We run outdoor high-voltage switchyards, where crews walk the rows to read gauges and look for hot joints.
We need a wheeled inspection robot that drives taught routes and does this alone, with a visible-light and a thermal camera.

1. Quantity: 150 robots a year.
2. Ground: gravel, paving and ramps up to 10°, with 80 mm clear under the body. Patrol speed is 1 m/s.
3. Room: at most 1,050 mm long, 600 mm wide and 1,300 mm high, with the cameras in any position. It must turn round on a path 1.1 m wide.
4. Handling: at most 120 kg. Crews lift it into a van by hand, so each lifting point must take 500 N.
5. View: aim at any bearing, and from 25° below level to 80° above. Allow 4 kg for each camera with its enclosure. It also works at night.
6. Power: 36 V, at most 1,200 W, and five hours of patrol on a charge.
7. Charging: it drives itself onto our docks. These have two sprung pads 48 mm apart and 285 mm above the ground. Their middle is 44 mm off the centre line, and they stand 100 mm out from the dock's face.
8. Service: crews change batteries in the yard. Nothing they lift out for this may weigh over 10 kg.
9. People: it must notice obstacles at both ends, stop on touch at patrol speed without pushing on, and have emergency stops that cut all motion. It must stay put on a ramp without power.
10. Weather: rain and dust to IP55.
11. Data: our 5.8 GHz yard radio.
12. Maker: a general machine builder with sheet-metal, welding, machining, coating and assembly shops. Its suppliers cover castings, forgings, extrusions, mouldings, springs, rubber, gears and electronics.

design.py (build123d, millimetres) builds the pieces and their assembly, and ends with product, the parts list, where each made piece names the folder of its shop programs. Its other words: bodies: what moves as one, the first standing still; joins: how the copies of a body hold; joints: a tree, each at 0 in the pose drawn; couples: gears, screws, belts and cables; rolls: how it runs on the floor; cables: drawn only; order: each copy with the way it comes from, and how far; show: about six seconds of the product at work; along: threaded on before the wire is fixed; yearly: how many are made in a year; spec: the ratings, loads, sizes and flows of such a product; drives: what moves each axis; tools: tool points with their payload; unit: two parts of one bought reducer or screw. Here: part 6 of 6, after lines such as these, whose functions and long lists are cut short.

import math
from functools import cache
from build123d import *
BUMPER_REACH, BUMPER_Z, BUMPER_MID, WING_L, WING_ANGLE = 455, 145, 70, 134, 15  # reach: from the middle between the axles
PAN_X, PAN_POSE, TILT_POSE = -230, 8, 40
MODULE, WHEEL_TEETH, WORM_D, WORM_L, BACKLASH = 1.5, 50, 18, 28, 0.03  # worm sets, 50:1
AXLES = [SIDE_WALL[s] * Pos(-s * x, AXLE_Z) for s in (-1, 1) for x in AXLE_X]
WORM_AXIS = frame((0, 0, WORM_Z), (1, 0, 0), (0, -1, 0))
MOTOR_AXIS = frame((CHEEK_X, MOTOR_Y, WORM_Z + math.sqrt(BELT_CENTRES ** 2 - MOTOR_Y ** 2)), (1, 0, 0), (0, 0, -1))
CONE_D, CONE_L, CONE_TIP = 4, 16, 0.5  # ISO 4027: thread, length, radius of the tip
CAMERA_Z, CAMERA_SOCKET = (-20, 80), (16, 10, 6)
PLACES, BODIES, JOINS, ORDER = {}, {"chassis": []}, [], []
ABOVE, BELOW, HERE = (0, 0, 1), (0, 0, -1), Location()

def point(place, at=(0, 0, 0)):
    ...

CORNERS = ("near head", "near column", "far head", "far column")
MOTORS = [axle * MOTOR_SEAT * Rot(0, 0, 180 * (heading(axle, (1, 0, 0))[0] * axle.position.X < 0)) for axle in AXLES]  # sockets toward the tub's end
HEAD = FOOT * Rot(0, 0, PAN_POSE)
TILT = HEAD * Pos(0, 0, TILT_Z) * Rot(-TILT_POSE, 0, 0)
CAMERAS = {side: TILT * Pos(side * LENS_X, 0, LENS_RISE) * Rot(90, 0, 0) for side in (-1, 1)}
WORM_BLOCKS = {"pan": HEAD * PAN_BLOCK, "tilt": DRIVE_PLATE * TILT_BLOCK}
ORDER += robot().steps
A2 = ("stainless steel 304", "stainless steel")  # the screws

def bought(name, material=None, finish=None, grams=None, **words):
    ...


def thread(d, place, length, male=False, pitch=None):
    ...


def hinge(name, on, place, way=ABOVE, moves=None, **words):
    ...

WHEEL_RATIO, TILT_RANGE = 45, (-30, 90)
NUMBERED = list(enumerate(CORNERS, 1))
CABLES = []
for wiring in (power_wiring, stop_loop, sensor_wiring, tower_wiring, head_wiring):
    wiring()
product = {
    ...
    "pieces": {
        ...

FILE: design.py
        "Set screw M3x4": bought("ISO4026 M3x4"),
        "Cone screw M4x16": bought("cone-point set screw ISO 4027, M4, 16 long", *A2, 1.2, threads=[thread(CONE_D, HERE, CONE_L - CONE_D / 2 + CONE_TIP, True)]),
    },
    "bodies": BODIES,
    "joins": JOINS,
    "joints": [
        *[hinge(f"{corner} wheel", "chassis", Pos(axle.position), (0, 1, 0)) for corner, axle in zip(CORNERS, AXLES)],
        *[hinge(f"{corner} rotor", "chassis", motor) for corner, motor in zip(CORNERS, MOTORS)],
        hinge("pan", "chassis", HEAD, moves="head"),
        hinge("tilt", "head", TILT, (-1, 0, 0), "cameras", range=[end - TILT_POSE for end in TILT_RANGE]),  # the controller's limits
        *[hinge(f"{axis} worm", "head", carrier * WORM_AXIS) for axis, carrier in WORM_BLOCKS.items()],
        *[hinge(f"{axis} rotor", "head", carrier * MOTOR_AXIS) for axis, carrier in WORM_BLOCKS.items()],
    ],
    "couples": [
        *[{"follows": f"{corner} rotor", "drive": f"{corner} wheel", "ratio": WHEEL_RATIO * (-1 if k < 3 else 1), "between": [f"Gearbox input-{k}", f"Gearbox output-{k}"], "unit": True} for k, corner in NUMBERED],
        {"follows": "pan worm", "drive": "pan", "ratio": -WHEEL_TEETH, "between": ["Worm-1", "Worm wheel-1"]},
        {"follows": "tilt worm", "drive": "tilt", "ratio": WHEEL_TEETH, "between": ["Worm-2", "Worm wheel-2"]},
        *[{"follows": f"{axis} rotor", "drive": f"{axis} worm", "between": [f"Motor pulley-{k}", f"Worm pulley-{k}"], "belt": f"Timing belt-{k}"} for k, axis in enumerate(WORM_BLOCKS, 1)],
    ],
    "drives": [
        *[{"joint": f"{corner} wheel", "by": [f"Servo stator-{k}", f"Servo rotor-{k}"], "rated": 32, "peak": 45, "speed": 400, "brake": True} for k, corner in NUMBERED],
        {"joint": "pan", "by": ["Stepper case-1", "Stepper shaft-1"], "rated": 8, "peak": 12, "speed": 60},
        {"joint": "tilt", "by": ["Stepper case-2", "Stepper shaft-2"], "rated": 12, "peak": 18, "speed": 30},
    ],
    "tools": [{"on": f"{name}-1", "at": point(CAMERAS[side], (0, 0, sum(CAMERA_Z) / 2)), "payload_kg": 4} for name, side in (("Zoom camera", -1), ("Thermal core", 1))],
    "rolls": {"along": [1, 0, 0], "wheels": [[f"{corner} wheel", f"Tyre-{k}"] for k, corner in NUMBERED]},
    "cables": CABLES,
    "order": ORDER,
    "show": [
        {"move": {"roll": -600, "tilt": -TILT_POSE, "pan": -90 - PAN_POSE}, "seconds": 2},
        {"move": {"pan": 20, "tilt": 30}, "seconds": 2.5},
        {"light": True, "seconds": 0.5},
        {"move": {"pan": -50, "tilt": -55}, "seconds": 2},
        {"move": {"roll": 0, "pan": 0, "tilt": 0}, "seconds": 2},
    ],
    "spec": {
        "grams": 90000,
        "size": [2 * BUMPER_REACH, None, None],
        "volts": 36, "watts": 1200, "ip": 55, "run_hours": 5, "hot": {"Band heater-1": 40},
        "loads": [{"on": "Bow handle-1", "newtons": 500, "way": [0, 0, 1]}, {"joint": "tilt", "newton_metres": 18}, {"joint": "near head wheel", "newton_metres": 45}],
    },
}
